**Kick-off: racing quadcopter for flying clubs**

School and model-flying clubs want to teach racing through video goggles. Their members crash often and travel by car, and their workshops have hand tools and simple desktop machines. We will build them a small racing quadcopter that also records each flight. Expect 50 a year. Price matters a great deal: this is a cheap product, and a club must be able to make a broken frame part itself.

**It must work with what the clubs own**
- Battery: three-cell lithium polymer, 11.1 V, 1300 mAh, 70 x 34 x 22.5 mm, 115 g, XT60 plug.
- Action camera: 60.4 x 42 x 21.2 mm, 85 g with its lens filter.
- Radios on 2.4 GHz and goggles on 5.8 GHz.

**Targets**
- 590 g ready to fly, with battery and action camera.
- Full thrust at least twice the weight, and four minutes in the air.
- Stows in a case 280 x 220 x 160 mm inside, propellers on, battery and video antenna off. No tools for packing.
- Battery changed at the trackside by hand, with no loose parts to drop in the grass.
- Both the pilot's view and the recording look 10 to 15° upward, and neither shows ripple from the rotors.
- Survives a level drop of 100 mm onto its feet, a 20 g knock on battery and camera, and a 50 N pull by hand at any motor.
- Lives in a parked car at 60 °C; lands on dewy grass. We don't ask for flight in rain.
- Warns aloud when the battery runs low, and stops its motors if the radio link is lost.

We are a small model-aircraft maker with a mill, a lathe, a laser cutter, a wood router, desktop printers and an electronics bench. Outside firms offer moulding, casting, sheet metal, composite plate and circuit boards, and hobby wholesalers stock the usual flight parts.

# The design

**What the case and the crashes demand**

The case decides the layout and the crashes decide the details. A 20 g knock puts 0.115 kg x 196 m/s² = 23 N on whatever holds the battery, and about 18 N on the camera's mount, counting its case. Each rotor lifts its arm with up to 4.5 N. A drop of 100 mm brings 0.67 J to the feet at the 680 g that I reach below.

**Arms that fold along a long body**

Fixed arms are simplest. With five-inch propellers clear of the body and its wiring, they put the motor cups 2 x (98 + 16) = 228 mm across, and the case gives 220. Four-inch ones would fit, but need a quarter more power for the same lift, and a fixed arm takes every strike in full. So all four arms fold in the plane of the rotors, about pivots at the corners of a long, narrow body.

The rotors stand 172 mm apart lengthwise and 196 mm across. Five-inch propellers, 127 mm, leave 45 mm between discs. Six-inch ones would sweep a radius of 76 mm and hit the front standoffs, whose faces are about 75 mm from the rotor axis.

Each arm swings 60° towards the middle. The two motor cups of one side then stand 0.2 mm apart, so this is the limit. With the blades turned 30° from lengthwise, the folded craft is about 190 mm wide.

**A joint that gives before the arm does**

The arm root lies between a 2.4 mm flange of the base and a 3 mm plate. One M3 bolt is the pivot; a second, 8 mm away, runs in a curved slot whose ends are the stops. Lock nuts set the friction to about 0.3 N m. A rotor's reaction torque is 0.05 N m, so the arm stays put in flight, yet 0.3 / 0.079 = 3.8 N at the motor folds it when a strike pushes it towards the middle. In forward flight this spares the front arms; a rear arm that is struck from ahead meets its stop. Wave washers hold the friction as the plastic creeps.

A 50 N pull against a stop loads the second bolt with 50 x 79 / 8 = 494 N. The root is therefore widened round the slot and tapers to the arm's width 24 mm from the pivot. I estimate 32 MPa there against 35 that the print bears, which needs a test. Lift is easy: 4.5 N gives under 3 MPa in the 11 x 7 mm arm, and 4.5 x 86 / 29 = 13 MPa in the flange if that bears it alone. But 50 N up or down would give 40 MPa at the start of a wire groove 30 mm from the pivot, so the groove begins at 45 mm; the arm then sees most at the taper's end, 50 x 55 / 90 = 31 MPa. The 2.4 mm flange is far weaker: some 30 mm wide, it sees 50 x 86 / 29 = 148 MPa if it bears the pull alone. The plate can take only part of that, so both must be made stronger; how they share the pull, and so how thick each has to be, has yet to be worked out.

**Printed ABS for the frame**

There are fourteen frame shapes and fifty sets a year, too few to pay for fourteen moulds. Cut composite plate is stiffer, but motor cups, tray and camera wedge would become extra pieces, and its dust makes it a poor job for a club's workshop. Filament printing makes each shape in one piece, here or at the club. PLA softens at about 60 °C, the heat of the parked car; ABS lasts to nearly 100 °C.

Beads must run along the load. Arms print flat, legs and camera clip on their sides. The base, 231 mm long, fits a 220 mm square bed if laid diagonally, with room for an 8 mm brim.

**A base that resists twist**

To yaw, one diagonal pair of rotors speeds up. That twists the body, tilts the rotors and pushes against the yaw. An open tray is weak in twist, so the floor is doubled: two 1.2 mm skins with closed cells between them. The tray holds the speed controllers and the power board, and drains below.

**One soft joint for everything that sees or senses**

I could cushion the flight controller alone, but both cameras would still shake, and so light a board hardly loads a soft mount. Instead a whole upper level rides on six silicone balls: battery, controller, radio and cameras, about 350 g. Its two 3 mm decks stand 25 mm apart on nylon standoffs.

In a hard landing the deck meets four posts after 1.8 mm. Its lowest screw heads hang 2.6 mm above the speed controllers, so the posts take the blow first. Loose ties keep the levels together if a ball pulls out.

**Battery and cameras**

The battery at the rear, 115 g x 59 mm, largely balances the action camera in front, 85 g x about 64 mm. The pack slides in from the tail against a foam-faced bulkhead, and a keeper with a lip shuts it in. A strap would be lighter, but it leaves the pack's ends free. Three turns of the right thumb knob and one of the left let the keeper's 1.2 mm peg lift out; it then swings aside with everything still attached.

Both cameras tilt up 12°. The action camera snaps into a thin case, which slides sideways into a sprung clip.

**Motors and current**

Lifting 4.5 N through a 127 mm disc takes 54 W ideally, or some 108 W at half that efficiency. At 21,000 rpm this is 0.049 N m. A 2204 motor of 2300 rpm/V gives 4.15 mN m per ampere, so 0.05 N m at 12 A. That suffices only if the guessed efficiency holds, so thrust and current must be measured; the 12 A speed controllers have nothing to spare. Four draw 48 A; the 45C pack can give 58 A. A fresh pack, at 12.6 V, drives the motors past 12 A, which is their own rating too, so the flight controller limits the throttle to 11.1 / 12.6 = 88%.

**Wires that cross moving joints**

Motor leads run along the body, swing out in a slack loop at each fold and follow a groove in the arm. Two-millimetre bullet connectors let an arm be changed without solder. Leads to the upper level are bowed for the dampers' travel. The XT60 sits in a trough at the tail, about 30 mm clear of the discs. A sense wire lets the flight controller sound a buzzer.

**Assembly and service**

The legs go on first; their bolt heads lie captive, so they come off from below later. Power board, speed controllers and plug are soldered together on the bench, because an iron would melt the tray, and laid in whole. Arms, plates and dampers follow, then the loaded control deck, its plugs, the top deck, action camera and battery. Propellers go on last, after the rotation check. Motor screws have nylon locking patches, as liquid threadlocker cracks ABS.

**Check against the brief**

- **What the clubs own:** met; battery, plug and action camera fit (35.2 mm between guides for the 34 mm pack, 60.8 x 42.4 mm in the case for the 60.4 x 42 mm camera), and receiver and video transmitter work on 2.4 and 5.8 GHz.
- **Mass, 590 g: missed.** Frame and hardware 195 g, motors and propellers 120, battery 115, camera and filter 85, electrics and wiring 165: about 680 g. Double floor, motor cups and battery stop are part of the price. Losing 90 g would take almost half the frame: will the clubs accept 680 g, plus a little for the fuse and stronger arm clamps?
- **Thrust twice the weight:** 18 N / 6.7 N = 2.7 by calculation on a fresh pack, but with the throttle limited only 2.7 x (11.1 / 12.6)² = 2.1 at 11.1 V; to be tested.
- **Four minutes:** 80% of the pack allows 15.6 A on average; to be tested.
- **Case:** met, at about 235 x 190 x 140 mm, the last figure to the tip of a bendable aerial. No tools: the arms fold at 3.8 N and the antenna unscrews by hand.
- **Battery change:** met, by hand with nothing loose: the knobs are eased by three turns and one, and come off only after 23 and 11.
- **Camera angle:** met, 12° for both, and 10.5 to 13.5° as the deck rocks. **Ripple:** to be tested.
- **100 mm drop:** the four legs should store 0.86 J against 0.67; an estimate to be tested.
- **20 g knock:** the battery stop sees about 3.4 MPa and bears 35; keeper, camera clip and dampers are to be tested.
- **50 N at a motor: missed** up or down, as flange and plate stand; sideways to be tested, with little margin.
- **60 °C:** the ABS stays well below softening; its creep in the arm clamps and camera clip, foam tapes, battery and electronics are to be tested. **Dew:** to be tested; the tray drains, but the electronics are open above.
- **Low-battery warning and link loss:** provided for in wiring and controller; to be tested.
- **Repair by the club:** met for every printed part, given a 220 mm bed with the base laid diagonally.
- **Price:** not costed; bought parts, boards and printing hours must be priced before release.

Two hazards stay open: there is no main fuse, since a cut-off would drop the craft, and one speed controller's 5 V regulator feeds the flight controller, receiver and buzzer, so its failure stops all four motors. Its load and heat must be checked against its 1 A rating. A dead short drops the craft anyway and may set the pack alight, so the plus lead needs a fuse that carries 48 A; its rating and its place in the tray have to be worked out.

The model that follows lacks the fuse and the stronger flange and plate, and its release waits for the open points above and all three steps:

1. Redraw the arm's flange and plate, and pull the arm every way.
2. Fit the fuse and run all four motors up to the throttle limit on a fresh pack.
3. Settle the mass with the clubs.

design.py (build123d, millimetres) builds the pieces and their assembly, and ends with product, the parts list, where each made piece names the folder of its shop programs. Its other words: bodies: what moves as one, the first standing still; joins: how the copies of a body hold; joints: a tree, each at 0 in the pose drawn; after: joints that move first; holds_by: the pair that keeps a setting, or hand, or load; stops: copies that meet at the end of a range; springs: their two ends; cables: drawn only; order: each copy with the way it comes from, and how far; show: about six seconds of the product at work; flexes: a piece that bends as the hinge; yearly: how many are made in a year; spec: the ratings, loads, sizes and flows of such a product; drives: what moves each axis; tools: tool points with their payload; balances: it walks, flies, swims or balances. Part 1 of 3:

FILE: design.py
"""Hovership a printed, folding H-frame FPV quadcopter. The nose points to +x."""
import math

from build123d import *


# ---------------------------------------------------------------- axes
PIVOT_X, PIVOT_Y = 83, 19           # the bolts that the arms fold about
GUIDE_R, FOLD = 8, 60               # the second bolt, and the arc of its slot, at whose end the motor cups all but meet
ARM_REACH, ARM_SWEEP = 79, 3        # pivot to rotor, outward and lengthwise
ROTOR_X, ROTOR_Y = PIVOT_X + ARM_SWEEP, PIVOT_Y + ARM_REACH
SWEEP_ANGLE = math.degrees(math.atan2(ARM_SWEEP, ARM_REACH))
CORNERS = {"front left": (1, 1), "front right": (1, -1), "rear right": (-1, -1), "rear left": (-1, 1)}
BLADE_ANGLE = {"front left": 19, "front right": 17, "rear right": -41, "rear left": 42}
TRAVEL, ROCK = 1.8, 1.5             # of the deck on its dampers, as far as the bump stops: mm, or degrees of pitch

# ---------------------------------------------------------------- lower level
M3_HOLE, M3_HEAD, M3_SINK, WASHER_T, INSERT_D = 3.3, 6.2, 6.72, 0.5, 4
TAPPING_PILOT, TAPPING_HOLE, HEX_POCKET, LEAD_IN = 1.8, 2.4, 5.7, 0.4
BASE_Z, BASE_H, BASE_HALF, FLOOR_T, BASE_WALL = 21.6, 9.4, 28, 2.4, 1.8
TAPER_START, TAPER_END = 55.5, 80   # the wall draws in to let the arm fold
SPINE_HALF, SPINE_FRONT, SPINE_REAR = 12, 101, 92
SPINE_RELIEF = 0.6                  # keeps the arm plates bearing on the arms alone
FLANGE_START, FLANGE_HALF, FLANGE_END = 66, 34, 95
TAB_END, TAB_T, TAB_SLOT = 118, 4.2, (8, 15)
TRAY_T, SKIN, WEB_Y = 5.4, 1.2, 17.3    # the tray's double floor: an open one would twist against the yaw
DRAIN, WELL_PLAY, DAMPER_BOSS = 2.4, 0.5, 15.8
ANCHOR_X, TIE_SLOT = -49, (3.2, 1.6)    # the battery leads are tied down to the floor through two slots
BUMP_X, BUMP_Y, BUMP_D = 66, 16, 5.6    # four posts that the deck lands on
TAIL_END, TAIL_HALF, TAIL_FLOOR = 113, 6.4, 1.6     # the trough that the battery's plug is tied into
CELL_START = 53                     # where the spine's floor becomes hollow
FLOOR_Z, TRAY_Z, BASE_TOP = BASE_Z + FLOOR_T, BASE_Z + TRAY_T, BASE_Z + BASE_H
GEAR_X, GEAR_W, GEAR_T, GEAR_FOOT, GEAR_BOLT_Y = 40.5, 9, 4, 54, 14
WELL_DRAIN_X = GEAR_X - GEAR_W / 2 - 3      # the power board's well drains behind the front landing gear's bar
ARM_W, ARM_T, ROOT_R, LOBE_R = 11, 7, 6, 5
LOBE_CORNER, ROOT_TAPER, BLEND_R = (12.6, 2), 24, 30    # the root runs round the slot and tapers into the arm with no notch
CUP_D, CUP_BORE, CUP_DEPTH, FLARE = 32, 26.8, 2.6, 34
GROOVE_W, GROOVE_DEPTH, GROOVE_START, ARM_TIE_AT = 5.6, 2, 45, 34     # a groove nearer the pivot would weaken the arm
PLATE_T, PLATE_HOLE, PLATE_HOLE_AT = 3, 2, (7.5, 25)
PLATE_TOP = BASE_TOP + PLATE_T
DAMPER_X, DAMPER_Y = 53, 20
DAMPER_NECK, DAMPER_BALL, DAMPER_GAP, DAMPER_BORE = 9, 15, 9, 5
DAMPER_LIP, DAMPER_LIP_T = 12, 1.5
DAMPERS = [(x, y) for y in (-DAMPER_Y, DAMPER_Y) for x in (-DAMPER_X, 0, DAMPER_X)]
ARM_BOLTS = [(sx * PIVOT_X, sy * y) for sx, sy in CORNERS.values() for y in (PIVOT_Y, PIVOT_Y + GUIDE_R)]
GEAR_BOLTS = [(x, y) for x in (GEAR_X, -GEAR_X) for y in (-GEAR_BOLT_Y, GEAR_BOLT_Y)]

# ---------------------------------------------------------------- motor and propeller
MOTOR_Z = BASE_TOP - CUP_DEPTH
MOTOR_HOLES = [(8, 45), (9.5, 135), (8, 225), (9.5, 315)]   # radius and angle: M3 on the 16 x 19 cross
MOTOR_VENTS = (0, 90, 180)
MOTOR_D, FOOT_D, FOOT_T, TUBE_D, TUBE_TOP, SHAFT_D = 27.5, 26, 3.5, 9, 11.5, 3
BEARING_D, BEARING_W, RACE_D = 7, 3, 4.3                    # bearing 683
BEARING_Z = (1.6, TUBE_TOP - BEARING_W)
STATOR_D, STATOR_T, STATOR_Z, TEETH, TOOTH_W = 22, 4, 6, 12, 1.8
MAGNETS, MAGNET_T, MAGNET_H, AIR_GAP = 14, 1.2, 5, 0.25
BELL_Z, BELL_ROOF, BELL_TOP, PROP_SEAT, STUD_TOP = 4, 12.6, 14, 18, 32.5
FLUX_BORE, FLUX_TOP = STATOR_D + 2 * (AIR_GAP + MAGNET_T), BELL_TOP - 2.4   # the steel ring behind the magnets
SPIGOT_L, SPIGOT_T = 1, 0.8                                 # the bell's seat in that ring
CLIP_Z, CLIP_T, CLIP_GROOVE = 0.7, 0.6, 2.3
PROP_D, HUB_D, HUB_H, PROP_BORE, PROP_WASHER = 127, 11.5, 5.8, 5, (12.5, 2)
CONING = 2.5                        # rise of the blade tips
# radius, chord, leading edge ahead of the blade's axis, blade angle, thickness
BLADE = [(3.5, 7.5, 3.6, 24, 2.6), (9, 10.8, 5.2, 22, 2), (16, 13.4, 6.2, 19, 1.6), (26, 14.8, 6.6, 17, 1.3),
         (38, 14.2, 6.6, 15.5, 1.1), (50, 12, 6.5, 14, 1), (57, 10, 6.1, 12, 0.9), (61, 7, 4, 11, 0.7), (63.4, 2.8, 0.6, 11, 0.5)]

# ---------------------------------------------------------------- upper level
DECK_T, POST_H, POST_AF = 3, 25, 6
DECK_Z = BASE_TOP + DAMPER_GAP
DECK_TOP = DECK_Z + DECK_T
ROOF_Z = DECK_TOP + POST_H
ROOF_TOP = ROOF_Z + DECK_T
DECK_REAR, DECK_FRONT, DECK_HALF = -73, 70, 29
ROOF_FRONT, ROOF_HALF, DECK_CORNER = 81, 27.5, 5
POST_Y, POST_REAR, POST_MID, POST_FRONT = 23, -67, 30, 64
POSTS = [(x, y) for x in (POST_REAR, -POST_MID, POST_MID, POST_FRONT) for y in (-POST_Y, POST_Y)]
KEEPER_T, KEEPER_HALF, KEEPER_LIP = 2.4, 14, 9
KEEPER_PEG, KEEPER_PEG_Y = (4, 1.2), -14    # drops into the top deck and locks the keeper shut
KEEPER_TOP = ROOF_TOP + KEEPER_T
KNOB_AF, KNOB_HEAD, KNOB_SHANK, KNOB_TOP, KNOB_SPACER = 12.5, 6, 9, 91.6, 6
KNOB_BOLT_L, KNOB_BOLT_TOP = 50, 85     # studding with a lock nut for its head, up through both decks, standoff and keeper
KNOB_FEET = (KEEPER_TOP, KEEPER_TOP + KNOB_SPACER)
BATTERY, BATTERY_FRONT = (70, 34, 22.5), -24
BATTERY_REAR, BATTERY_Z = BATTERY_FRONT - BATTERY[0], ROOF_Z - BATTERY[2]
PAD, PAD_X, PAD_RAMP = (46, 26, 3), -47, (4, 1.5)   # foam, squeezed to 2.5: it presses the pack against the top deck
BUMPER, BUMPER_SET = (3, 28, 20), 2                 # foam, squeezed to 2: it presses the pack against the keeper
STOP_T, STOP_HALF, STOP_TAB_Y = 3, 14, 8            # the bulkhead ahead of the pack
STOP_X = BATTERY_FRONT + BUMPER_SET
DECK_TAB, DECK_TAB_H, TAB_PLAY = 6, 2.5, 0.3        # upright plates stand in both decks on tabs
FENCE_H, FENCE_T, BATTERY_PLAY = 7, 4, 0.6          # the pack's guides

# ---------------------------------------------------------------- cameras
TILT = 12
LOOKING = (math.cos(math.radians(TILT)), 0, math.sin(math.radians(TILT)))
CAMERA = (21.2, 60.4, 42)           # action camera of the Xiaomi Yi size
CASE_WALL, CASE_PLAY, CAMERA_EDGE = 1.2, 0.2, 1.2
NUB, NUB_L = 0.6, 10                # a nub in each end wall snaps over the camera's edge
RIB_Y, RIB_W, RIB_CRUSH = (-26.5, 26.5), 1.6, 0.1   # ribs in the roof press the camera onto the floor
CASE_D, CASE_W, CASE_H = CAMERA[0] + CASE_WALL, CAMERA[1] + 2 * (CASE_WALL + CASE_PLAY), CAMERA[2] + 2 * (CASE_WALL + CASE_PLAY)
CASE_X, CASE_RISE = 55, 3.5         # the case's lower rear edge, above the top deck
LENS_Y, LENS_Z, LENS_D, LENS_L = 13.5, 22, 24, 7
FILTER_D, FILTER_FROM, FILTER_TO, FILTER_GRIP = 34, 3.5, 9.5, 0.09
BUTTON_Y, BUTTON_D = -17, 13
CLIP_HALF, CLIP_BAND, CLIP_BAR = 6, 7, 4
GUARD_W, GUARD_REACH, GUARD_TOP = 9.5, 11, LENS_Z + 13
LUG = (3, 4, 6)                     # ahead of the wedge, on each side of the clip's foot
CLIP_ROOT, CLIP_PLAY, HOOK = 6, 0.4, 3          # hook and heel stand behind the case
CLIP_LEAD = (2.5, 1.5)                          # length and depth of the chamfers that lead the case in
BARB, BARB_AT, BARB_L = 1, 1.8, 3               # drops into the case's roof and locks it sideways
CUSHION, CUSHION_Y, CUSHION_SET = (14, 8, 3), 13, 2     # foam, squeezed to 2: it lifts the case against the clip
CLIP_SCREWS = (63, 74)
PILOT_X, PILOT_Z, PILOT_SCREW_Y = 59.5, 56, 10.5
PILOT_PLATE_X, PILOT_PLATE_T, PILOT_PLATE_HALF = 64, 2.4, 17
PILOT_TAB_Y = 12

# ---------------------------------------------------------------- electrics
BOARD_T, TAPE_T, TIE_W, TIE_T, TIE_HEAD = 1.6, 1, 2.5, 0.9, (4.6, 4.6, 3.8)
ESC, ESC_X, ESC_Y, ESC_PAD = (25, 18, 7), 26.5, 16.5, (16, 14, TAPE_T)
ESC_Z = TRAY_Z + TAPE_T
ESC_IN, ESC_OUT, ESC_LEAD_Z, ESC_LEAD_PITCH = ESC_X - ESC[0] / 2, ESC_X + ESC[0] / 2, ESC_Z + 3, 4    # its supply end and its motor end
BULLET_L, BULLET_D, BULLET_AT, BULLET_YAW = 14, 3, (94.5, 40, 33.4), 125    # in the open, where the leads come onto the arm
BULLET_STACK = [(-1.8, 0), (0, 3.1), (1.8, 0)]      # three in a bundle: across and up
PDB_Z, PDB_REAR, PDB_FRONT, PDB_HALF, PDB_HUB = FLOOR_Z + 2.6, -22, 54, 6.5, (13, 11.5)
PDB_SCREWS = [(-18, 0), (45.5, 0)]
PDB_BATTERY_Y, PDB_BATTERY_HOLE = 5, 2.5            # plus runs along the right edge, minus along the left
PDB_NEAR_X, PDB_FAR_X, PDB_ESC_Y = 4.5, 10.5, 9.3   # each speed controller has one lead to its own side and one across
PDB_VIDEO_X, PDB_VIDEO_Y = 51.5, {"camera": (-3.9, -1.3), "transmitter": (1.3, 3.9)}    # plus, then minus
PDB_SENSE = (31.5, -4.7)            # where the wire for the low-battery alarm leaves
FC_SIZE, FC_HOLES, FC_MOST, FC_SPACER = 36, 30.5, 45, 8     # the usual 30.5 mm controller pattern, slots out to 45
FC_Z = DECK_TOP + FC_SPACER
FC_POSTS = [(sx * FC_HOLES / 2, sy * FC_HOLES / 2) for sx, sy in CORNERS.values()]
PITCH, HEADER_X, PLUG_L = 2.54, 13.5, 14            # servo plugs on a 3 x 6 right-angle header
HEADER_BODY, HEADER_BEND, HEADER_PIN, HEADER_TAIL = 2.5, 1.5, 6, 3      # the stock 2.54 mm header
PIN, GRIP = 0.64, 0.04              # a header's square pin, and by how much a plug is tight
RADIO_COLUMN, ALARM_COLUMN = 2, 3   # the header's other columns go to the speed controllers
HEADER_FACE = PITCH + HEADER_BEND + HEADER_BODY - HEADER_X
HEADER_Y = [(k - 2.5) * PITCH for k in range(6)]
HEADER_Z = [(k + 0.5) * PITCH for k in range(3)]
RECEIVER, RECEIVER_X = (9, 44, 21), 38.5
VTX, VTX_AT, VTX_TIE_X = (56, 24, 8), (10, 7.5), -2
ANTENNA_X, MAST, MAST_H = -34, (18, 14.4), 11       # the mast's foot and top
MAST_BORE, MAST_ROOF, PIGTAIL_SLOT = 10.8, 2.4, 4
SMA_D, SMA_HOLE, SMA_PITCH, SMA_BODY, SMA_AF = 6.35, 6.6, 25.4 / 36, 7, 8   # SMA, 1/4-36
SMA_THREAD, SMA_NUT, SMA_WASHER = 11, 2, (10.2, 6.5, WASHER_T)
MAST_TOP = ROOF_TOP + MAST_H
SOCKET_Z = MAST_TOP - MAST_ROOF - WASHER_T
STEM = [(0, 27), (-3.5, 38), (-10, 51), (-13, 62), (-13.3, 70)]     # lean and height along the antenna's coax
CAP_D, CAP_Z, CAP_H = 35, 79, 17
BUZZER_D, BUZZER_L, BUZZER_X, BUZZER_Y, BUZZER_Z = 12, 8.5, -27, -33, 80
XT60, XT60_X = (8.2, 15.6), -101    # XT60, poles 7.2 apart: minus at the chamfered end, which is up, and plus at the square one
XT60_POLES, XT60_MALE, XT60_GRIP = 7.2, 15.5, 8
XT60_Z = BASE_Z + TAIL_FLOOR + XT60[1] / 2
MAIN_WIRE, SUPPLY_WIRE, PHASE_WIRE, SIGNAL_WIRE = 3.5, 1.8, 1.6, 1.1    # silicone, 14, 20, 22 and 28 AWG
EDGE_TIE_SPAN = 5                   # from a deck's edge to the slot of a tie
ROOF_TIES, DECK_TIES = (-14, 9, 38), (18, -44)
LEAD_BEND, LEAD_LANE, LEAD_LOOP = 5.2, 7, (110.5, 15)     # the motor leads run along the spine, then swing out for the slack that the fold takes
LEAD_TIE, LEAD_TIE_YAW = (103, 28, 34.4), 40
PACK_LEAD_Y, PACK_LEAD_Z = 11, 54       # where the leads leave the pack
BALANCE_PLUG, BALANCE_AT, BALANCE_TIE_X = (7.5, 5, 12.4), (-111, 6, 48), -98.5      # JST XH, four poles
LEAD_SLOT, LEAD_SLOT_X, LEAD_SLOT_Y = (4, 8.6), 10.5, 22.5      # the slots pass the plugs
VIDEO_SLOT, VIDEO_SLOT_X, VIDEO_POST = (5, 10), 46, (2.4, 6, 6)     # the video leads are tied to a post at their slot
VIDEO_POST_X = VIDEO_SLOT_X + VIDEO_SLOT[0] / 2

ON_BED = (Align.CENTER, Align.CENTER, Align.MIN)
HANGING = (Align.CENTER, Align.CENTER, Align.MAX)
FORWARD = (Align.MIN, Align.CENTER, Align.CENTER)


def polar(r, angle):
    return r * math.cos(math.radians(angle)), r * math.sin(math.radians(angle))


def both_sides(half):
    """A whole outline from its half on the +y side."""
    return [*half, *((x, -y) for x, y in reversed(half) if y)]


def outline(points, radius=0):
    """A polygon with rounded corners; a third number gives a corner its own radius."""
    turning = sum(a[0] * b[1] - b[0] * a[1] for a, b in zip(points, [*points[1:], points[0]]))
    with BuildSketch() as sketch:
        Polygon(*(p[:2] for p in (points if turning > 0 else points[::-1])), align=None)
        for x, y, *own in points:
            if r := own[0] if own else radius:
                fillet(sketch.vertices().sort_by_distance((x, y, 0))[0], r)
    return sketch.sketch


def turned(profile):
    """The solid that a profile of (radius, z) gives about z."""
    with BuildPart() as part:
        with BuildSketch(Plane.XZ):
            add(outline(profile))
        revolve(axis=Axis.Z)
    return part.part


def ring(outer, bore, height):
    with BuildPart() as part:
        Cylinder(outer / 2, height, align=ON_BED)
        Cylinder(bore / 2, height, align=ON_BED, mode=Mode.SUBTRACT)
    return part.part


def rims(part, d):
    """The round edges of one diameter."""
    return [edge for edge in part.edges().filter_by(GeomType.CIRCLE) if math.isclose(edge.radius, d / 2, abs_tol=0.001)]


def leaning(forward, up):
    """A point of the tilted camera case, as x and z from the top deck under its rear edge."""
    cos, sin = polar(1, TILT)
    return forward * cos - up * sin, CASE_RISE + forward * sin + up * cos


# ================================================================ printed pieces
def floor_cells():
    """The hollows between the two skins of the floor, narrow enough to bridge, as (x from, x to, y from, y to)."""
    hub, strip, nose = (v + WELL_PLAY + BASE_WALL for v in (PDB_HUB[0], PDB_HALF, PDB_FRONT))
    gear = GEAR_X - HEX_POCKET
    for sx, sy in CORNERS.values():
        start, end = (nose, SPINE_FRONT) if sx > 0 else (CELL_START, SPINE_REAR)
        for x0, x1, y0, y1 in ((hub, gear, strip, WEB_Y - SKIN / 2), (DAMPER_BOSS / 2, gear, WEB_Y + SKIN / 2, BASE_HALF - BASE_WALL),
                               (start, end - BASE_WALL, SKIN / 2, SPINE_HALF - BASE_WALL)):
            yield sx * x0, sx * x1, sy * y0, sy * y1


def power_board_outline(play=0):
    rear, front, half, hub_x, hub_y = PDB_REAR - play, *(v + play for v in (PDB_FRONT, PDB_HALF, *PDB_HUB))
    return both_sides([(rear, half), (-hub_x, half), (-hub_x, hub_y), (hub_x, hub_y), (hub_x, half), (front, half)])


def make_base():
    """A tray for the speed controllers, with flanges under the arm roots, a slotted nose tab and a trough for the battery's plug."""
    inner = SPINE_HALF - BASE_WALL
    side = [(FLANGE_START, BASE_HALF), (PIVOT_X - 5, FLANGE_HALF), (PIVOT_X + 6, FLANGE_HALF), (FLANGE_END, BASE_HALF),
            (FLANGE_END, PIVOT_Y + 1), (PIVOT_X + 5, SPINE_HALF - 3)]
    wall = [(TAPER_START, BASE_HALF), (TAPER_END, SPINE_HALF)]
    room = [(TAPER_START - 1, BASE_HALF - BASE_WALL), (TAPER_END - 1, inner)]
    rear = lambda points: [(-x, y) for x, y in reversed(points)]
    with BuildPart() as part:
        extrude(outline(both_sides(rear(side) + side), 4), FLOOR_T)
        extrude(outline(both_sides([(-SPINE_REAR, SPINE_HALF), *rear(wall), *wall, (SPINE_FRONT, SPINE_HALF)]), 1.5), BASE_H)
        with BuildSketch(Plane.XY.offset(BASE_H - TAB_T)):
            add(outline([(FLANGE_END, -SPINE_HALF, 0), (TAB_END, -SPINE_HALF), (TAB_END, SPINE_HALF), (FLANGE_END, SPINE_HALF, 0)], 6))
            with Locations((TAB_END - 5 - TAB_SLOT[0] / 2, 0)):
                RectangleRounded(*TAB_SLOT, 1, mode=Mode.SUBTRACT)
        extrude(amount=TAB_T)
        # the tray, open at the tail for the rear motor leads
        with BuildSketch(Plane.XY.offset(TRAY_T)):
            add(outline(both_sides([(-SPINE_REAR - 1, inner), *rear(room), *room, (SPINE_FRONT - BASE_WALL, inner)])))
            with Locations(*DAMPERS):
                Circle(DAMPER_BOSS / 2, mode=Mode.SUBTRACT)
            with Locations(*((x, math.copysign(BASE_HALF - 4, y)) for x, y in DAMPERS)):
                Rectangle(DAMPER_BOSS, 8, mode=Mode.SUBTRACT)
        extrude(amount=BASE_H, mode=Mode.SUBTRACT)
        # the trough at the tail, with a shoulder for the plug to stop on
        extrude(outline(both_sides([(-TAIL_END, TAIL_HALF), (XT60_X, TAIL_HALF), (-SPINE_REAR, inner), (1 - SPINE_REAR, inner)])), TRAY_T)
        for end, floor in ((XT60_X, TAIL_FLOOR), (-SPINE_REAR, 2 * TAIL_FLOOR)):
            with Locations(((end - TAIL_END) / 2, 0, floor)):
                Box(end + TAIL_END, XT60[0] + LEAD_IN, TRAY_T, align=ON_BED, mode=Mode.SUBTRACT)
        # the power board's well, shut below, and the cells of the double floor, each with a drain
        with BuildSketch(Plane.XY.offset(FLOOR_T)):
            add(outline(power_board_outline(WELL_PLAY)))
        extrude(amount=BASE_H, mode=Mode.SUBTRACT)
        for x0, x1, y0, y1 in floor_cells():
            with Locations(((x0 + x1) / 2, (y0 + y1) / 2, SKIN)):
                Box(abs(x1 - x0), abs(y1 - y0), TRAY_T - 2 * SKIN, align=ON_BED, mode=Mode.SUBTRACT)
                Cylinder(DRAIN / 2, SKIN, align=HANGING, mode=Mode.SUBTRACT)
        with Locations((PIVOT_X + 2, 0, BASE_H), (-PIVOT_X - 2, 0, BASE_H)):
            Box(24, 2 * BASE_HALF, SPINE_RELIEF, align=HANGING, mode=Mode.SUBTRACT)
        # damper seats, with room for the lip below
        with Locations(*DAMPERS):
            Cylinder(DAMPER_NECK / 2, BASE_H, align=ON_BED, mode=Mode.SUBTRACT)
            Cylinder(DAMPER_LIP / 2 + 0.3, BASE_H - DECK_T, align=ON_BED, mode=Mode.SUBTRACT)
        chamfer(rims(part, DAMPER_NECK), LEAD_IN)
        # bump stops, and the slots for the battery leads' tie
        with Locations(*((sx * BUMP_X, sy * BUMP_Y, TRAY_T) for sx, sy in CORNERS.values())):
            Cylinder(BUMP_D / 2, DECK_Z - TRAVEL - TRAY_Z, align=ON_BED)
        chamfer(part.edges().group_by(Axis.Z)[-1], LEAD_IN)
        with Locations(*((ANCHOR_X, side * (MAIN_WIRE + TIE_SLOT[1] / 2)) for side in (1, -1))):
            Box(*TIE_SLOT, TRAY_T, align=ON_BED, mode=Mode.SUBTRACT)
        # the gear bolts' heads lie captive, so that the legs come off from below
        with BuildSketch(Plane.XY.offset(FLOOR_T)):
            with Locations(*GEAR_BOLTS):
                RegularPolygon(HEX_POCKET / 2, 6, major_radius=False)
        extrude(amount=TRAY_T - FLOOR_T, mode=Mode.SUBTRACT)
        # bosses for the power board, and its well's drain, far from the terminals
        with Locations(*PDB_SCREWS):
            Cylinder(3, PDB_Z - BASE_Z, align=ON_BED)
            Cylinder(TAPPING_PILOT / 2, BASE_H, align=ON_BED, mode=Mode.SUBTRACT)
        with BuildSketch():
            with Locations((WELL_DRAIN_X, 0)):
                Circle(DRAIN / 2)
            with Locations(*ARM_BOLTS, *GEAR_BOLTS):
                Circle(M3_HOLE / 2)
        extrude(amount=FLOOR_T, mode=Mode.SUBTRACT)
    return part.part


def arm_shape(hand):
    """An arm about its pivot. hand 1 reaches to +y, hand -1 is its mirror image."""
    along = lambda side, y: (side + ARM_SWEEP * y / ARM_REACH, y)
    half, neck = ARM_W / 2, ARM_REACH - FLARE
    with BuildPart() as part:
        with BuildSketch():
            root = [along(-half, ROOT_TAPER), (-ROOT_R, GUIDE_R), (-ROOT_R, -2 * ROOT_R, ROOT_R), (*LOBE_CORNER, LOBE_R), along(half, ROOT_TAPER)]
            add(outline([*root, along(half, neck + 6), (*along(14, ARM_REACH - 7), 0), (*along(-14, ARM_REACH - 7), 0), along(-half, neck + 6)], BLEND_R))
            with Locations((ARM_SWEEP, ARM_REACH)):
                Circle(CUP_D / 2)
            # the ends of the curved slot stop the arm open and folded
            SlotArc(Edge.make_circle(GUIDE_R, start_angle=90 - FOLD + 1, end_angle=89), M3_HOLE, mode=Mode.SUBTRACT)
            Circle(M3_HOLE / 2, mode=Mode.SUBTRACT)
            # slots for the 16 x 19 motor cross, a relief for the shaft, and vents
            with Locations((ARM_SWEEP, ARM_REACH)):
                Circle(4, mode=Mode.SUBTRACT)
                with PolarLocations(8.75, 4, 45):
                    SlotCenterToCenter(1.5, M3_HOLE, mode=Mode.SUBTRACT)
                with Locations(*(polar(10, a) for a in MOTOR_VENTS)):
                    Circle(3, mode=Mode.SUBTRACT)
        extrude(amount=ARM_T)
        with Locations((ARM_SWEEP, ARM_REACH, ARM_T)):
            Cylinder(CUP_BORE / 2, CUP_DEPTH, align=HANGING, mode=Mode.SUBTRACT)
        with BuildSketch(Plane.XY.offset(ARM_T)):
            with Locations(along(0, (GROOVE_START + ARM_REACH) / 2)):
                SlotOverall(ARM_REACH - GROOVE_START, GROOVE_W, 90 - SWEEP_ANGLE)
        extrude(amount=-GROOVE_DEPTH, mode=Mode.SUBTRACT)
        for at, d in (((0, 0), M3_HOLE), ((ARM_SWEEP, ARM_REACH), CUP_BORE)):
            with Locations((*at, ARM_T)):
                Cone(d / 2, d / 2 + LEAD_IN, LEAD_IN, align=HANGING, mode=Mode.SUBTRACT)
        if hand < 0:
            mirror(about=Plane.XZ, mode=Mode.REPLACE)
    return part.part


def make_left_arm():
    """Front left and rear right."""
    return arm_shape(1)


def make_right_arm():
    """Front right and rear left."""
    return arm_shape(-1)


def make_arm_plate():
    """Clamps two arm roots; its lobes cover the curved slots."""
    half = [(-8.5, FLANGE_HALF - 4), (-2, FLANGE_HALF), (12, FLANGE_HALF - 4), (12, PIVOT_Y + 2), (5.7, 6)]
    radii = (4, 6, 4, 6, 20)
    with BuildPart() as part:
        extrude(outline([(*p, r) for p, r in zip(both_sides(half), radii + radii[::-1])]), PLATE_T)
        chamfer(part.edges().group_by(Axis.Z)[-1], 0.6)
        with Locations(*((0, y) for x, y in ARM_BOLTS if x > 0)):
            Cylinder(M3_HOLE / 2, PLATE_T, align=ON_BED, mode=Mode.SUBTRACT)
        with Locations(*both_sides([PLATE_HOLE_AT])):
            Cylinder(PLATE_HOLE / 2, PLATE_T, align=ON_BED, mode=Mode.SUBTRACT)
    return part.part


def make_landing_gear():
    """Two splayed legs on one bar, deepest at the knees."""
    under = BASE_Z - GEAR_T
    half = [(BASE_HALF - 0.5, BASE_Z, 2), (GEAR_FOOT, 1.6, 0.8), (GEAR_FOOT, 0, 0.6), (GEAR_FOOT - 4.7, 0, 1), (GEAR_FOOT - 12, 5.4, 20), (GEAR_BOLT_Y + 5, under, 4)]
    with BuildPart() as part:
        with BuildSketch(Plane.YZ):
            add(outline([*half, *((-y, z, r) for y, z, r in reversed(half))]))
        extrude(amount=GEAR_W / 2, both=True)
        with Locations((0, GEAR_BOLT_Y, BASE_Z), (0, -GEAR_BOLT_Y, BASE_Z)):
            Cylinder(M3_HOLE / 2, GEAR_T, align=HANGING, mode=Mode.SUBTRACT)
    return part.part


def deck_outline(front, half):
    return outline([(DECK_REAR, -half), (front, -half), (front, half), (DECK_REAR, half)], DECK_CORNER)


def deck_openings(half, ties):
    """What both decks have: holes for the standoffs, slots for ties, for the pilot camera's plate and for the battery's stop."""
    with BuildSketch() as sketch:
        with Locations(*POSTS):
            Circle(M3_HOLE / 2)
        with Locations(*((x, -half + EDGE_TIE_SPAN + 0.8) for x in ties)):
            Rectangle(*TIE_SLOT)
        for x, thick, y in ((PILOT_PLATE_X, PILOT_PLATE_T, PILOT_TAB_Y), (STOP_X, STOP_T, STOP_TAB_Y)):
            with Locations(*both_sides([(x + thick / 2, y)])):
                Rectangle(thick + TAB_PLAY, DECK_TAB + TAB_PLAY)
    return sketch.sketch


def make_control_deck():
    """Rides on the dampers and carries controller, receiver and battery."""
    with BuildPart() as part:
        extrude(deck_outline(DECK_FRONT, DECK_HALF), DECK_T)
        chamfer(part.edges().group_by(Axis.Z)[-1], 0.5)
        with Locations((PILOT_PLATE_X + PILOT_PLATE_T + 1.2, 0, DECK_T)):
            Box(2, 2 * PILOT_PLATE_HALF + 4, 1.6, align=ON_BED)
        # the battery's guides, which also keep the four rear standoffs from turning
        with BuildSketch(Plane.XY.offset(DECK_T)):
            with Locations(*((x - 2, math.copysign((BATTERY[1] + FENCE_T) / 2 + BATTERY_PLAY, y)) for x, y in POSTS[:4])):
                Rectangle(7, FENCE_T)
            with Locations(*POSTS[:4]):
                RegularPolygon(POST_AF / 2 + 0.25, 6, major_radius=False, mode=Mode.SUBTRACT)
        extrude(amount=FENCE_H)
        with Locations((VIDEO_POST_X + VIDEO_POST[0] / 2, 0, DECK_T)):
            Box(*VIDEO_POST, align=ON_BED)
        with BuildSketch():
            add(deck_openings(DECK_HALF, DECK_TIES))
            with Locations(*DAMPERS):
                Circle(DAMPER_NECK / 2)
            # controller slots and ways for the leads
            with PolarLocations((FC_HOLES + FC_MOST) / 4 * math.sqrt(2), 4, 45):
                SlotCenterToCenter((FC_MOST - FC_HOLES) / 2 * math.sqrt(2), M3_HOLE)
            with Locations(*((sx * LEAD_SLOT_X, sy * LEAD_SLOT_Y) for sx, sy in CORNERS.values())):
                RectangleRounded(*LEAD_SLOT, 1)
            with Locations((VIDEO_SLOT_X, 0)):
                RectangleRounded(*VIDEO_SLOT, 1)
            with Locations((6, 0)):
                RectangleRounded(42, 20, 4)
            with Locations((PAD_X - 11, 0), (PAD_X + 11, 0)):
                RectangleRounded(18, 18, 4)
        extrude(amount=DECK_T, mode=Mode.SUBTRACT)
        chamfer(rims(part, DAMPER_NECK), LEAD_IN)
    return part.part


def make_top_deck():
    """With the wedge that tilts the action camera, the antenna's mast and the buzzer's saddle."""
    nose = leaning(CASE_D, -CLIP_PLAY)
    with BuildPart() as part:
        extrude(deck_outline(ROOF_FRONT, ROOF_HALF), DECK_T)
        chamfer(part.edges().group_by(Axis.Z)[-1], 0.5)
        with BuildSketch(Plane.XZ):
            with Locations((CASE_X, DECK_T)):
                add(outline([(0, 0), (nose[0], 0), nose, (0, CASE_RISE - CLIP_PLAY)]))
        extrude(amount=ROOF_HALF - 0.5, both=True)
        with BuildSketch(Plane.XZ):
            with Locations((CASE_X + nose[0], DECK_T)):
                add(outline([(-1, 0, 0), (LUG[0], 0, 0), (LUG[0], LUG[2], LUG[0] - 0.2), (-1, LUG[2], 0)]))
        extrude(amount=CLIP_HALF + LUG[1], both=True)
        with Locations(*(Pos(0, 0, -ROOF_Z) * at for at in CUSHIONS)):
            Box(CUSHION[0] + 1, CUSHION[1] + 1, CUSHION[2], align=ON_BED, mode=Mode.SUBTRACT)
        with Locations((CASE_X, 0, DECK_T)):
            Box(2 * (ROOF_FRONT - CASE_X), 2 * CLIP_HALF + 0.4, CASE_H, align=ON_BED, mode=Mode.SUBTRACT)
        with Locations(*((x, y, DECK_T) for x, y in POSTS if x == POST_FRONT)):
            Cylinder(M3_HEAD / 2, CASE_H, align=ON_BED, mode=Mode.SUBTRACT)
        with Locations((ANTENNA_X, 0, DECK_T)):
            Cone(MAST[0] / 2, MAST[1] / 2, MAST_H, align=ON_BED)
        # the socket's washer bears on the whole of the mast's roof; the pigtail's slot keeps the socket from turning
        with Locations((ANTENNA_X, 0, 0)):
            Cylinder(MAST_BORE / 2, DECK_T + MAST_H - MAST_ROOF, align=ON_BED, mode=Mode.SUBTRACT)
            Cylinder(SMA_HOLE / 2, DECK_T + MAST_H, align=ON_BED, mode=Mode.SUBTRACT)
        with Locations((ANTENNA_X, MAST[0] / 4 + 1, 0)):
            Box(PIGTAIL_SLOT, MAST[0] / 2, SOCKET_Z - ROOF_Z - 1, align=ON_BED, mode=Mode.SUBTRACT)
        # the buzzer's saddle leans out from the edge and leaves the screw beside it free
        lean = -BUZZER_Y - ROOF_HALF
        with BuildSketch(Plane.YZ.offset(BUZZER_X)):
            add(outline([(1 - ROOF_HALF, 0), (-ROOF_HALF, 0), (BUZZER_Y, lean), (BUZZER_Y, lean + 4), (1 - ROOF_HALF, lean + 4)]))
            with Locations((BUZZER_Y, BUZZER_Z - ROOF_Z)):
                Circle(BUZZER_D / 2 + 0.03, mode=Mode.SUBTRACT)
        extrude(amount=BUZZER_L / 2 - 1, both=True)
        with BuildSketch():
            add(deck_openings(ROOF_HALF, ROOF_TIES))
            with Locations((POST_REAR, KEEPER_PEG_Y)):
                Circle(KEEPER_PEG[0] / 2 + 0.2)
            with Locations((VTX_TIE_X, VTX_AT[1] - VTX[1] / 2 - 0.7), (VTX_TIE_X, VTX_AT[1] + VTX[1] / 2 + 0.7)):
                Rectangle(*TIE_SLOT)
            with Locations((VIDEO_SLOT_X, VTX_AT[1] - 3)):
                RectangleRounded(5, 17, 2)
            with Locations((VTX_AT[0] - 12, VTX_AT[1]), (VTX_AT[0] + 12, VTX_AT[1])):   # under the transmitter
                RectangleRounded(17, 12, 4)
        extrude(amount=DECK_T, mode=Mode.SUBTRACT)
        # sunk screws for the clip
        with Locations(*(Location((x, 0, 0), (180, 0, 0)) for x in CLIP_SCREWS)):
            CounterSinkHole(M3_HOLE / 2, M3_SINK / 2, DECK_T, 90)
    return part.part


def make_battery_keeper():
    """A tail on the top deck, whose lip shuts the battery in. With the right knob eased three turns and the left by one,
    its peg lifts out and it swings aside about the left bolt; nothing comes off."""
    tail = BATTERY_REAR - POST_REAR
    half = [(tail - 4, KEEPER_HALF, 2), (-11, KEEPER_HALF, 6), (-5, ROOF_HALF, 3), (6, ROOF_HALF, 3)]
    with BuildPart() as part:
        extrude(outline([*half, *((x, -y, r) for x, y, r in reversed(half))]), KEEPER_T)
        with Locations((tail - 2, 0, KEEPER_T)):
            Box(4, 2 * KEEPER_HALF, KEEPER_T + KEEPER_LIP, align=HANGING)
        with Locations((0, KEEPER_PEG_Y)):
            Cylinder(KEEPER_PEG[0] / 2, KEEPER_PEG[1], align=HANGING)
        chamfer(min(rims(part, KEEPER_PEG[0]), key=lambda edge: edge.center().Z), LEAD_IN)
        with BuildSketch():
            with Locations((0, POST_Y)):
                Circle(M3_HOLE / 2)
            # the right bolt's slot is open to the front
            SlotArc(Edge.make_circle(2 * POST_Y, Plane((0, POST_Y, 0)), -90, -80), M3_HOLE + 0.2)
        extrude(amount=KEEPER_T, mode=Mode.SUBTRACT)
    return part.part


def upright_plate(half, tab_y):
    """The outline of a plate that stands between the decks on four tabs."""
    with BuildSketch() as sketch:
        with Locations((0, POST_H / 2)):
            Rectangle(2 * half, POST_H)
            with Locations((tab_y, 0), (-tab_y, 0)):
                Rectangle(DECK_TAB, POST_H + 2 * DECK_TAB_H)
        tips = sketch.vertices().group_by(Axis.Y)
        chamfer(tips[0] + tips[-1], LEAD_IN)
    return sketch.sketch


def make_battery_stop():
    """A bulkhead that takes the whole end of the pack in a crash and keeps it off the controller."""
    with BuildPart() as part:
        with BuildSketch(Plane.YZ):
            add(upright_plate(STOP_HALF, STOP_TAB_Y))
        extrude(amount=STOP_T)
    return part.part


def knob(foot):
    """A thumb nut with a closed top, from its foot up."""
    with BuildPart() as part:
        with BuildSketch(Plane.XY.offset(KNOB_TOP - foot)) as head:
            RegularPolygon(KNOB_AF / 2, 6, major_radius=False)
            fillet(head.vertices(), 2.5)
        extrude(amount=-KNOB_HEAD)
        chamfer(part.edges().group_by(Axis.Z)[-1], 0.6)
        Cylinder(KNOB_SHANK / 2, KNOB_TOP - foot - KNOB_HEAD, align=ON_BED)
        # for a heat-set insert M3 x 4 and the end of the bolt
        Cylinder(INSERT_D / 2, KNOB_BOLT_TOP + 2 - foot, align=ON_BED, mode=Mode.SUBTRACT)
    return part.part


def make_tall_knob():
    return knob(KNOB_FEET[0])


def make_short_knob():
    return knob(KNOB_FEET[1])


def make_camera_case():
    """A thin tub, open to the front, for a camera of 60.4 x 42 x 21.2."""
    with BuildPart() as part:
        with Locations((0, 0, CASE_H / 2)):
            Box(CASE_D, CASE_W, CASE_H, align=FORWARD)
            fillet(part.edges().filter_by(Axis.X), 1)
        with Locations((CASE_WALL, 0, CASE_H / 2)):
            Box(CASE_D, CASE_W - 2 * CASE_WALL, CASE_H - 2 * CASE_WALL, align=FORWARD, mode=Mode.SUBTRACT)
        with BuildSketch(Plane.YZ):     # over the camera's battery door
            with Locations((0, CASE_H / 2)):
                RectangleRounded(CASE_W - 14, CASE_H - 14, 4)
        extrude(amount=CASE_WALL, mode=Mode.SUBTRACT)
        with Locations((CASE_WALL + CAMERA[0] / 2, BUTTON_Y, CASE_H)):
            Cylinder(BUTTON_D / 2 + 0.5, CASE_WALL, align=HANGING, mode=Mode.SUBTRACT)
        # nubs at the mouth keep the camera in, and crush ribs keep it still
        wall, peak = CASE_W / 2 - CASE_WALL, CASE_D - CAMERA_EDGE + NUB - CASE_PLAY
        with BuildSketch(Plane.XY.offset(CASE_H / 2)):
            for side in (1, -1):
                add(outline([(peak - NUB, side * wall), (peak, side * (wall - NUB)), (CASE_D, side * wall)]))
        extrude(amount=NUB_L / 2, both=True)
        roof, crest = CASE_H - CASE_WALL, CASE_WALL + CAMERA[2] - RIB_CRUSH
        for y in RIB_Y:
            with BuildSketch(Plane.XZ.offset(-y)):
                add(outline([(CASE_WALL, roof), (CASE_WALL, crest), (CASE_D - 5, crest), (CASE_D - 1, roof)]))
            extrude(amount=RIB_W / 2, both=True)
        # a window for the clip's barb, and a rib that stops the case against the clip's arm
        with Locations((BARB_AT + BARB_L / 2 + CLIP_PLAY / 2, CLIP_BAND / 2 - CLIP_HALF, CASE_H)):
            Box(BARB_L + 3 * CLIP_PLAY, CLIP_BAND + 2 * CLIP_PLAY, CASE_WALL, align=HANGING, mode=Mode.SUBTRACT)
        with Locations((CASE_D / 2, CLIP_BAND - CLIP_HALF + CLIP_PLAY + 1, CASE_H)):
            Box(CASE_D, 2, 2 * CLIP_LEAD[1], align=ON_BED)
    return part.part


def make_camera_clip():
    """Foot with a heel, front bar with the lens guard, and a sprung arm with a hook. The case slides in from the left;
    lifting the arm's tab frees it."""
    front, top, root, behind = CASE_D + CLIP_BAR, CASE_H + CLIP_BAR, CASE_D + CLIP_ROOT, -CLIP_PLAY - CLIP_BAR
    arm_edge, reach, (run, rise) = CLIP_BAND - CLIP_HALF, CASE_D + GUARD_REACH, CLIP_LEAD
    seat = [(root, 0), (CASE_D, 0), (CASE_D, -CLIP_PLAY), (-CLIP_PLAY, -CLIP_PLAY), (-CLIP_PLAY, HOOK), (behind, HOOK)]
    foot = [(leaning(behind, HOOK)[0], 0), (ROOF_FRONT - CASE_X, 0), *(leaning(*p) for p in seat)]
    band = [(CASE_D, 0, 0), (front, 0, 0), (front, top, 3), (-2, top - 0.5, 1), (-3.5, top + 1.5, 0.8), (-6.5, top, 0.8),
            (behind, CASE_H, 0), (behind + 0.6, CASE_H - HOOK, 0), (-CLIP_PLAY, CASE_H - HOOK, 0), (-CLIP_PLAY, CASE_H, 0), (CASE_D, CASE_H, 0)]
    barb = [(-CLIP_HALF, CASE_H), (-CLIP_HALF, CASE_H - BARB), (arm_edge - run - 2 * BARB, CASE_H - BARB), (arm_edge - run, CASE_H)]
    guard = [(CASE_D, 0, 0), (root, 0, 0), (root, LENS_Z - 13, 3), (reach + 1, LENS_Z - 11, 0.6), (reach - 1.5, LENS_Z, 30),
             (reach, GUARD_TOP, 1), (CASE_D, GUARD_TOP, 0)]
    back = Plane((0, 0, CASE_RISE), (0, 1, 0), LOOKING)
    side = Plane.XZ.offset(CLIP_HALF)
    with BuildPart() as part:
        for profile, width in ((guard, GUARD_W), (band, CLIP_BAND)):
            with BuildSketch(side):
                add(outline([(*leaning(u, v), r) for u, v, r in profile]))
            extrude(amount=-width)
        for forward, d in ((CASE_D - 1, LENS_D), (CASE_D + FILTER_FROM - 0.3, FILTER_D)):
            with BuildSketch(back.offset(forward)):
                with Locations((LENS_Y, LENS_Z)):
                    Circle(d / 2 + 0.4)
            extrude(amount=GUARD_REACH + 2, mode=Mode.SUBTRACT)
        with BuildSketch(back.offset(BARB_AT)):
            add(outline(barb))
        extrude(amount=BARB_L)
        with BuildSketch(side):
            add(outline(foot))
        extrude(amount=-2 * CLIP_HALF)
        # the channel flares toward the left edges of arm and hook, of the guard, and of the heel
        for edge, low, high, aft, ahead in ((arm_edge, GUARD_TOP, CASE_H, 1, 1), (GUARD_W - CLIP_HALF, 0, GUARD_TOP, 0, 1), (CLIP_HALF, -CLIP_PLAY, HOOK, 1, 0)):
            for y, flare in ((edge - run, 0), (edge, rise)):
                with BuildSketch(Plane.XZ.offset(-y)):
                    rear, fore = -CLIP_PLAY - aft * flare, CASE_D + ahead * flare
                    add(outline([leaning(*p) for p in ((rear, low), (fore, low), (fore, high + flare), (rear, high + flare))]))
            loft(mode=Mode.SUBTRACT)
        with Locations(*((x - CASE_X, 0) for x in CLIP_SCREWS)):    # for heat-set inserts M3 x 4
            Cylinder(INSERT_D / 2, 12, align=ON_BED, mode=Mode.SUBTRACT)
    return part.part


def make_pilot_plate():
    """Stands between the decks on four tabs; its bosses tilt the pilot's camera."""
    seat = Plane((PILOT_X - PILOT_PLATE_X, 0, PILOT_Z - DECK_TOP), (0, 1, 0), LOOKING)
    with BuildPart() as part:
        with BuildSketch(seat):
            with Locations((PILOT_SCREW_Y, 0), (-PILOT_SCREW_Y, 0)):
                Circle(2.6)
        extrude(amount=6)
        with BuildSketch(Plane.YZ):
            add(upright_plate(PILOT_PLATE_HALF, PILOT_TAB_Y))
            with Locations((0, PILOT_Z - DECK_TOP + 1.2)):
                Circle(7.8, mode=Mode.SUBTRACT)
        extrude(amount=PILOT_PLATE_T)
        with BuildSketch(seat):
            with Locations((PILOT_SCREW_Y, 0), (-PILOT_SCREW_Y, 0)):
                Circle(TAPPING_PILOT / 2)
        extrude(amount=9, mode=Mode.SUBTRACT)
    return part.part


# ================================================================ circuit boards
def make_power_board():
    """Shares the battery among the speed controllers and filters the video supply."""
    with BuildPart() as part:
        extrude(outline(power_board_outline(), 1), BOARD_T)
        with Locations(*PDB_SCREWS):
            Cylinder(TAPPING_HOLE / 2, BOARD_T, align=ON_BED, mode=Mode.SUBTRACT)
        with Locations((0, PDB_BATTERY_Y), (0, -PDB_BATTERY_Y)):
            Cylinder(PDB_BATTERY_HOLE / 2, BOARD_T, align=ON_BED, mode=Mode.SUBTRACT)
    return part.part


def make_flight_controller():
    """Processor, gyroscope and accelerometer on the 30.5 mm pattern. It is fitted chips down, so that the plugs lie on its bare side."""
    with BuildPart() as part:
        with BuildSketch():
            RectangleRounded(FC_SIZE, FC_SIZE, 2)
            with Locations(*FC_POSTS):
                Circle(1.6, mode=Mode.SUBTRACT)
            with Locations((HEADER_X, 0)), GridLocations(PITCH, PITCH, 3, 6):
                Circle(0.5, mode=Mode.SUBTRACT)
        extrude(amount=BOARD_T)
    return part.part


# ================================================================ the bought motor, from its mounting face
def make_motor_base():
    with BuildPart() as part:
        add(turned([(BEARING_D / 2, 0), (FOOT_D / 2 - 1, 0), (FOOT_D / 2, 1), (FOOT_D / 2, FOOT_T), (TUBE_D / 2 + 0.6, FOOT_T),
                    (TUBE_D / 2 + 0.6, STATOR_Z), (TUBE_D / 2, STATOR_Z), (TUBE_D / 2, TUBE_TOP), (BEARING_D / 2, TUBE_TOP),
                    (BEARING_D / 2, BEARING_Z[1]), (2.9, BEARING_Z[1]), (2.9, BEARING_Z[0] + BEARING_W), (BEARING_D / 2, BEARING_Z[0] + BEARING_W)]))
        with Locations(*(polar(*hole) for hole in MOTOR_HOLES)):
            Cylinder(1.5, FOOT_T, align=ON_BED, mode=Mode.SUBTRACT)
        with Locations(*(polar(9, a) for a in MOTOR_VENTS)):
            Cylinder(2.8, FOOT_T, align=ON_BED, mode=Mode.SUBTRACT)
    return part.part


def make_stator():
    """The stack of laminations."""
    with BuildPart() as part:
        with BuildSketch(Plane.XY.offset(STATOR_Z)):
            Circle(STATOR_D / 2)
            Circle(STATOR_D / 2 - 0.8, mode=Mode.SUBTRACT)
            with PolarLocations(STATOR_D / 2, TEETH, 180 / TEETH):
                Rectangle(3, 1.3, mode=Mode.SUBTRACT)
            with PolarLocations(8, TEETH):
                Rectangle(5, TOOTH_W)
            Circle(6)
            Circle(TUBE_D / 2, mode=Mode.SUBTRACT)
        extrude(amount=STATOR_T)
    return part.part


def make_winding():
    """Twelve coils and the ring of wires that links them."""
    with BuildPart() as part:
        with BuildSketch(Plane.YZ.offset(6.3)):
            with Locations((0, STATOR_Z + STATOR_T / 2)):
                RectangleRounded(3.2, STATOR_T + 3.6, 1.4)
                Rectangle(TOOTH_W, STATOR_T, mode=Mode.SUBTRACT)
        coil = extrude(amount=3.6, mode=Mode.PRIVATE)
        with PolarLocations(0, TEETH):
            add(coil)
        with Locations((0, 0, STATOR_Z - 1.1)):
            add(ring(14, 11, 0.8))
    return part.part


def make_bell():
    """Spoked roof, with a spigot for the flux ring, and the M5 propeller stud."""
    seat, low = FLUX_BORE / 2, FLUX_TOP - SPIGOT_L
    with BuildPart() as part:
        add(turned([(seat, low), (seat, FLUX_TOP), (MOTOR_D / 2, FLUX_TOP), (MOTOR_D / 2 - 1.6, BELL_TOP - 0.4),
                    (7, BELL_TOP), (5.5, BELL_TOP + 0.8), (5.5, PROP_SEAT), (2.5, PROP_SEAT), (2.5, STUD_TOP - 0.5), (2, STUD_TOP),
                    (0, STUD_TOP), (0, PROP_SEAT), (SHAFT_D / 2, PROP_SEAT), (SHAFT_D / 2, TUBE_TOP), (RACE_D / 2, TUBE_TOP),
                    (RACE_D / 2, BELL_ROOF), (seat - SPIGOT_T, BELL_ROOF), (seat - SPIGOT_T, low)]))
        with BuildSketch(Plane.XY.offset(BELL_ROOF)):
            for start in (57, 177, 297):
                SlotArc(Edge.make_circle(8.9, start_angle=start, end_angle=start + 42), 5.4)
        extrude(amount=3, mode=Mode.SUBTRACT)
    return part.part


def make_flux_ring():
    """The steel back that carries the flux from one magnet to the next."""
    return ring(MOTOR_D, FLUX_BORE, FLUX_TOP - BELL_Z)


def make_magnet_ring():
    """Fourteen magnets in their bed of epoxy."""
    face = STATOR_D / 2 + AIR_GAP
    with BuildPart() as part:
        with BuildSketch(Plane.XY.offset(STATOR_Z + (STATOR_T - MAGNET_H) / 2)):
            Circle(face + MAGNET_T)
            Circle(face, mode=Mode.SUBTRACT)
            with PolarLocations(face, MAGNETS):
                Rectangle(2 * (MAGNET_T - 0.3), 0.9, mode=Mode.SUBTRACT)
        extrude(amount=MAGNET_H)
    return part.part


def make_motor_shaft():
    r, groove = SHAFT_D / 2, CLIP_GROOVE / 2
    return turned([(0, 0), (r, 0), (r, CLIP_Z - 0.05), (groove, CLIP_Z - 0.05), (groove, CLIP_Z + CLIP_T), (r, CLIP_Z + CLIP_T), (r, PROP_SEAT), (0, PROP_SEAT)])


def make_shaft_clip():
    with BuildPart() as part:
        add(ring(6, CLIP_GROOVE, CLIP_T))
        with Locations((2, 0)):
            Box(4, 1.9, CLIP_T, align=ON_BED, mode=Mode.SUBTRACT)
    return part.part


def make_shaft_washer():
    return ring(RACE_D, SHAFT_D, BEARING_Z[0] - CLIP_Z - CLIP_T)


def make_inner_ring():
    return ring(RACE_D, SHAFT_D, BEARING_W)


def make_outer_ring():
    return ring(BEARING_D, RACE_D + 0.1, BEARING_W)


# ================================================================ other bought units
def blade_section(radius, chord, lead, angle, thick):
    """A cambered aerofoil across the blade, with its leading edge high and toward +y."""
    cos, sin = polar(1, angle)
    place = lambda s, h: Vector(radius, lead - s * chord * cos - h * sin, HUB_H / 2 + CONING * (2 * radius / PROP_D) ** 1.3 + (0.5 - s) * chord * sin + h * cos)
    shape = [(1, 0.1), (0.7, 0.34), (0.35, 0.5), (0.1, 0.36)]
    camber = lambda s: 0.14 * chord * (s * (1 - s) - 0.15)
    upper = [place(s, camber(s) + h * thick) for s, h in shape]
    lower = [place(s, camber(s) - h * thick) for s, h in reversed(shape)]
    return Wire([Edge.make_spline([*upper, place(0, camber(0)), *lower]), Edge.make_line(lower[-1], upper[0])])

def propeller(hand):
    """5 x 3 inches, two blades. hand 1 turns anticlockwise from above."""
    blade = Solid.make_loft([blade_section(*row) for row in BLADE])
    with BuildPart() as part:
        Cylinder(HUB_D / 2, HUB_H, align=ON_BED)
        with PolarLocations(0, 2):
            add(blade)
        Cylinder(PROP_BORE / 2 + 0.03, HUB_H, align=ON_BED, mode=Mode.SUBTRACT)
        if hand < 0:
            mirror(about=Plane.XZ, mode=Mode.REPLACE)
    return part.part


def make_ccw_propeller():
    return propeller(1)


def make_cw_propeller():
    return propeller(-1)


def make_propeller_washer():
    d, t = PROP_WASHER
    return turned([(2.6, 0), (d / 2, 0), (d / 2, t - 0.7), (d / 2 - 1.2, t), (2.6, t)])


def make_damper():
    """A hollow ball with a neck and a lip at each end, from the top of the base."""
    neck, lip, bore, gap = DAMPER_NECK / 2, DAMPER_LIP / 2, DAMPER_BORE / 2, DAMPER_GAP
    low, high = -DECK_T, gap + DECK_T
    with BuildPart() as part:
        with BuildSketch(Plane.XZ):
            with BuildLine():
                Polyline((lip - 0.5, 0), (neck, 0), (neck, low), (lip, low), (lip, low - 0.7), (neck, low - DAMPER_LIP_T), (bore, low - DAMPER_LIP_T), (bore, 1.2))
                ThreePointArc((bore, 1.2), (DAMPER_BALL / 2 - 1.6, gap / 2), (bore, gap - 1.2))
                Polyline((bore, gap - 1.2), (bore, high + DAMPER_LIP_T), (neck, high + DAMPER_LIP_T), (lip, high + 0.7),
                         (lip, high), (neck, high), (neck, gap), (lip - 0.5, gap))
                ThreePointArc((lip - 0.5, gap), (DAMPER_BALL / 2, gap / 2), (lip - 0.5, 0))
            make_face()
        revolve(axis=Axis.Z)
    return part.part


def hexagon(across_flats, height, bore):
    with BuildPart() as part:
        with BuildSketch():
            RegularPolygon(across_flats / 2, 6, major_radius=False)
            Circle(bore / 2, mode=Mode.SUBTRACT)
        extrude(amount=height)
    return part.part


def make_standoff():
    return hexagon(POST_AF, POST_H, 3)


def make_board_spacer():
    return hexagon(5.5, FC_SPACER, 3)


def make_knob_spacer():
    return ring(6.5, 3.2, KNOB_SPACER)


def block(size, radius=0.0):
    """A wrapped unit or a pad, standing on z = 0."""
    with BuildPart() as part:
        Box(*size, align=ON_BED)
        if radius:
            fillet(part.edges(), radius)
    return part.part


def make_battery():
    return block(BATTERY, 2.5)


def make_battery_pad():
    """Its rear edge is cut to a ramp, so that the pack rides onto it."""
    with BuildPart() as part:
        with BuildSketch(Plane.XZ):
            rear = -PAD[0] / 2
            add(outline([(rear, 0), (-rear, 0), (-rear, PAD[2]), (rear + PAD_RAMP[0], PAD[2]), (rear, PAD[2] - PAD_RAMP[1])]))
        extrude(amount=PAD[1] / 2, both=True)
    return part.part


def make_speed_controller():
    """The board in its sleeve; the heat spreader stands proud."""
    with BuildPart() as part:
        add(block((*ESC[:2], ESC[2] - 0.6), 1.6))
        with Locations((0, 0, ESC[2] - 2)):
            add(block((ESC[0] - 8, ESC[1] - 8, 2), 0.5))
    return part.part


def make_bullet():
    """A 2 mm plug and socket in one sleeve."""
    with BuildPart() as part:
        Cylinder(BULLET_D / 2, BULLET_L, rotation=(0, 90, 0))
        chamfer(part.edges().filter_by(GeomType.CIRCLE), 0.5)
    return part.part


def make_receiver():
    return block(RECEIVER, 1.2)


def make_transmitter():
    """The board in its sleeve, with screening can, channel switch and plug."""
    length, width, height = VTX
    with BuildPart() as part:
        add(block((length, width, height - 2), 1))
        with Locations((-12, 0, height - 4)):
            add(block((26, width - 2, 4), 0.6))
        with Locations((10, -3, height - 3)):
            Box(9, 11, 3, align=ON_BED)
        with Locations((10, -3, height)), GridLocations(1, 2.4, 1, 4):
            Box(5, 1.1, 0.8, align=HANGING, mode=Mode.SUBTRACT)
        with Locations((length / 2 - 4.5, 0, height - 3)):
            Box(6, 15, 3, align=ON_BED)
        with Locations((10, 7, height - 3)):
            Cylinder(2.5, 3, align=ON_BED)
    return part.part


def make_antenna_socket():
    """A right-angle SMA bulkhead jack, from its shoulder."""
    with BuildPart() as part:
        Box(SMA_BODY, SMA_BODY, SMA_BODY, align=HANGING)
        Cylinder(SMA_D / 2, SMA_THREAD, align=ON_BED)
        with Locations((0, SMA_BODY / 2 + 1, -SMA_BODY / 2)):
            Cylinder(1.6, 5, rotation=(90, 0, 0))
    return part.part


def make_socket_nut():
    return hexagon(SMA_AF, SMA_NUT, SMA_D)


def make_antenna_plug():
    """The antenna's SMA plug. This and the next three start at its mouth."""
    with BuildPart() as part:
        add(hexagon(SMA_AF, 6, SMA_D))
        add(turned([(SMA_D / 2, 5), (3.8, 5), (3.8, 7.5), (3, 7.5), (3, 10), (0, 10), (0, 5)]))
    return part.part


def make_antenna_boot():
    return turned([(0, 10), (3.3, 10), (3.1, 17), (2.5, STEM[0][1]), (0, STEM[0][1])])


def make_antenna_stem():
    path = Edge.make_spline([Vector(x, 0, z) for x, z in STEM], [Vector(0, 0, 1), Vector(0, 0, 1)])
    with BuildPart() as part:
        with BuildSketch(Plane.XY.offset(STEM[0][1])):
            Circle(2.3)
        sweep(path=path)
    return part.part


def make_antenna_cap():
    """The radome over the four lobes."""
    r, (lean, neck) = CAP_D / 2, STEM[-1]
    with BuildPart() as part:
        with Locations((lean, 0)):
            add(turned([(0, neck), (2.6, neck), (2.6, CAP_Z - 1.5), (r, CAP_Z + 1, 3), (r - 1.5, CAP_Z + CAP_H - 1.5, 6), (0, CAP_Z + CAP_H)]))
    return part.part


def make_buzzer():
    with BuildPart() as part:
        Cylinder(BUZZER_D / 2, BUZZER_L, rotation=(0, 90, 0))
        fillet(part.edges().filter_by(GeomType.CIRCLE), 0.7)
        with Locations((-BUZZER_L / 2, 0, 0)):
            Cylinder(1.1, 4, rotation=(0, 90, 0), mode=Mode.SUBTRACT)
    return part.part


def make_action_camera():
    """In the frame of its case: body, power button and shutter."""
    middle = CASE_WALL + CAMERA[2] / 2
    with BuildPart() as part:
        with Locations((CASE_WALL, 0, middle)):
            Box(*CAMERA, align=FORWARD)
        chamfer(part.edges().filter_by(Axis.Z), CAMERA_EDGE)
        with BuildSketch(Plane.YZ.offset(CASE_D)):
            with Locations((BUTTON_Y, middle + 1)):
                Circle(BUTTON_D / 2 + 1)
                Circle(BUTTON_D / 2, mode=Mode.SUBTRACT)
        extrude(amount=-0.7, mode=Mode.SUBTRACT)
        with Locations((CASE_WALL + CAMERA[0] / 2, BUTTON_Y, CASE_WALL + CAMERA[2])):
            Cylinder(BUTTON_D / 2 - 0.5, 0.3, align=ON_BED)
    return part.part


def make_camera_lens():
    r = LENS_D / 2
    return turned([(0, 0), (r, 0), (r, LENS_L - 0.6), (r - 0.6, LENS_L), (8, LENS_L), (7, LENS_L - 1.2), (0, LENS_L - 0.4)])


def make_filter_ring():
    r, bore = FILTER_D / 2, (LENS_D - FILTER_GRIP) / 2
    return turned([(bore, FILTER_FROM), (r - 1.5, FILTER_FROM), (r, FILTER_FROM + 1.5), (r, FILTER_TO), (r - 1.4, FILTER_TO),
                   (r - 1.4, LENS_L + 0.5), (bore - 1, LENS_L + 0.5), (bore - 1, LENS_L), (bore, LENS_L)])
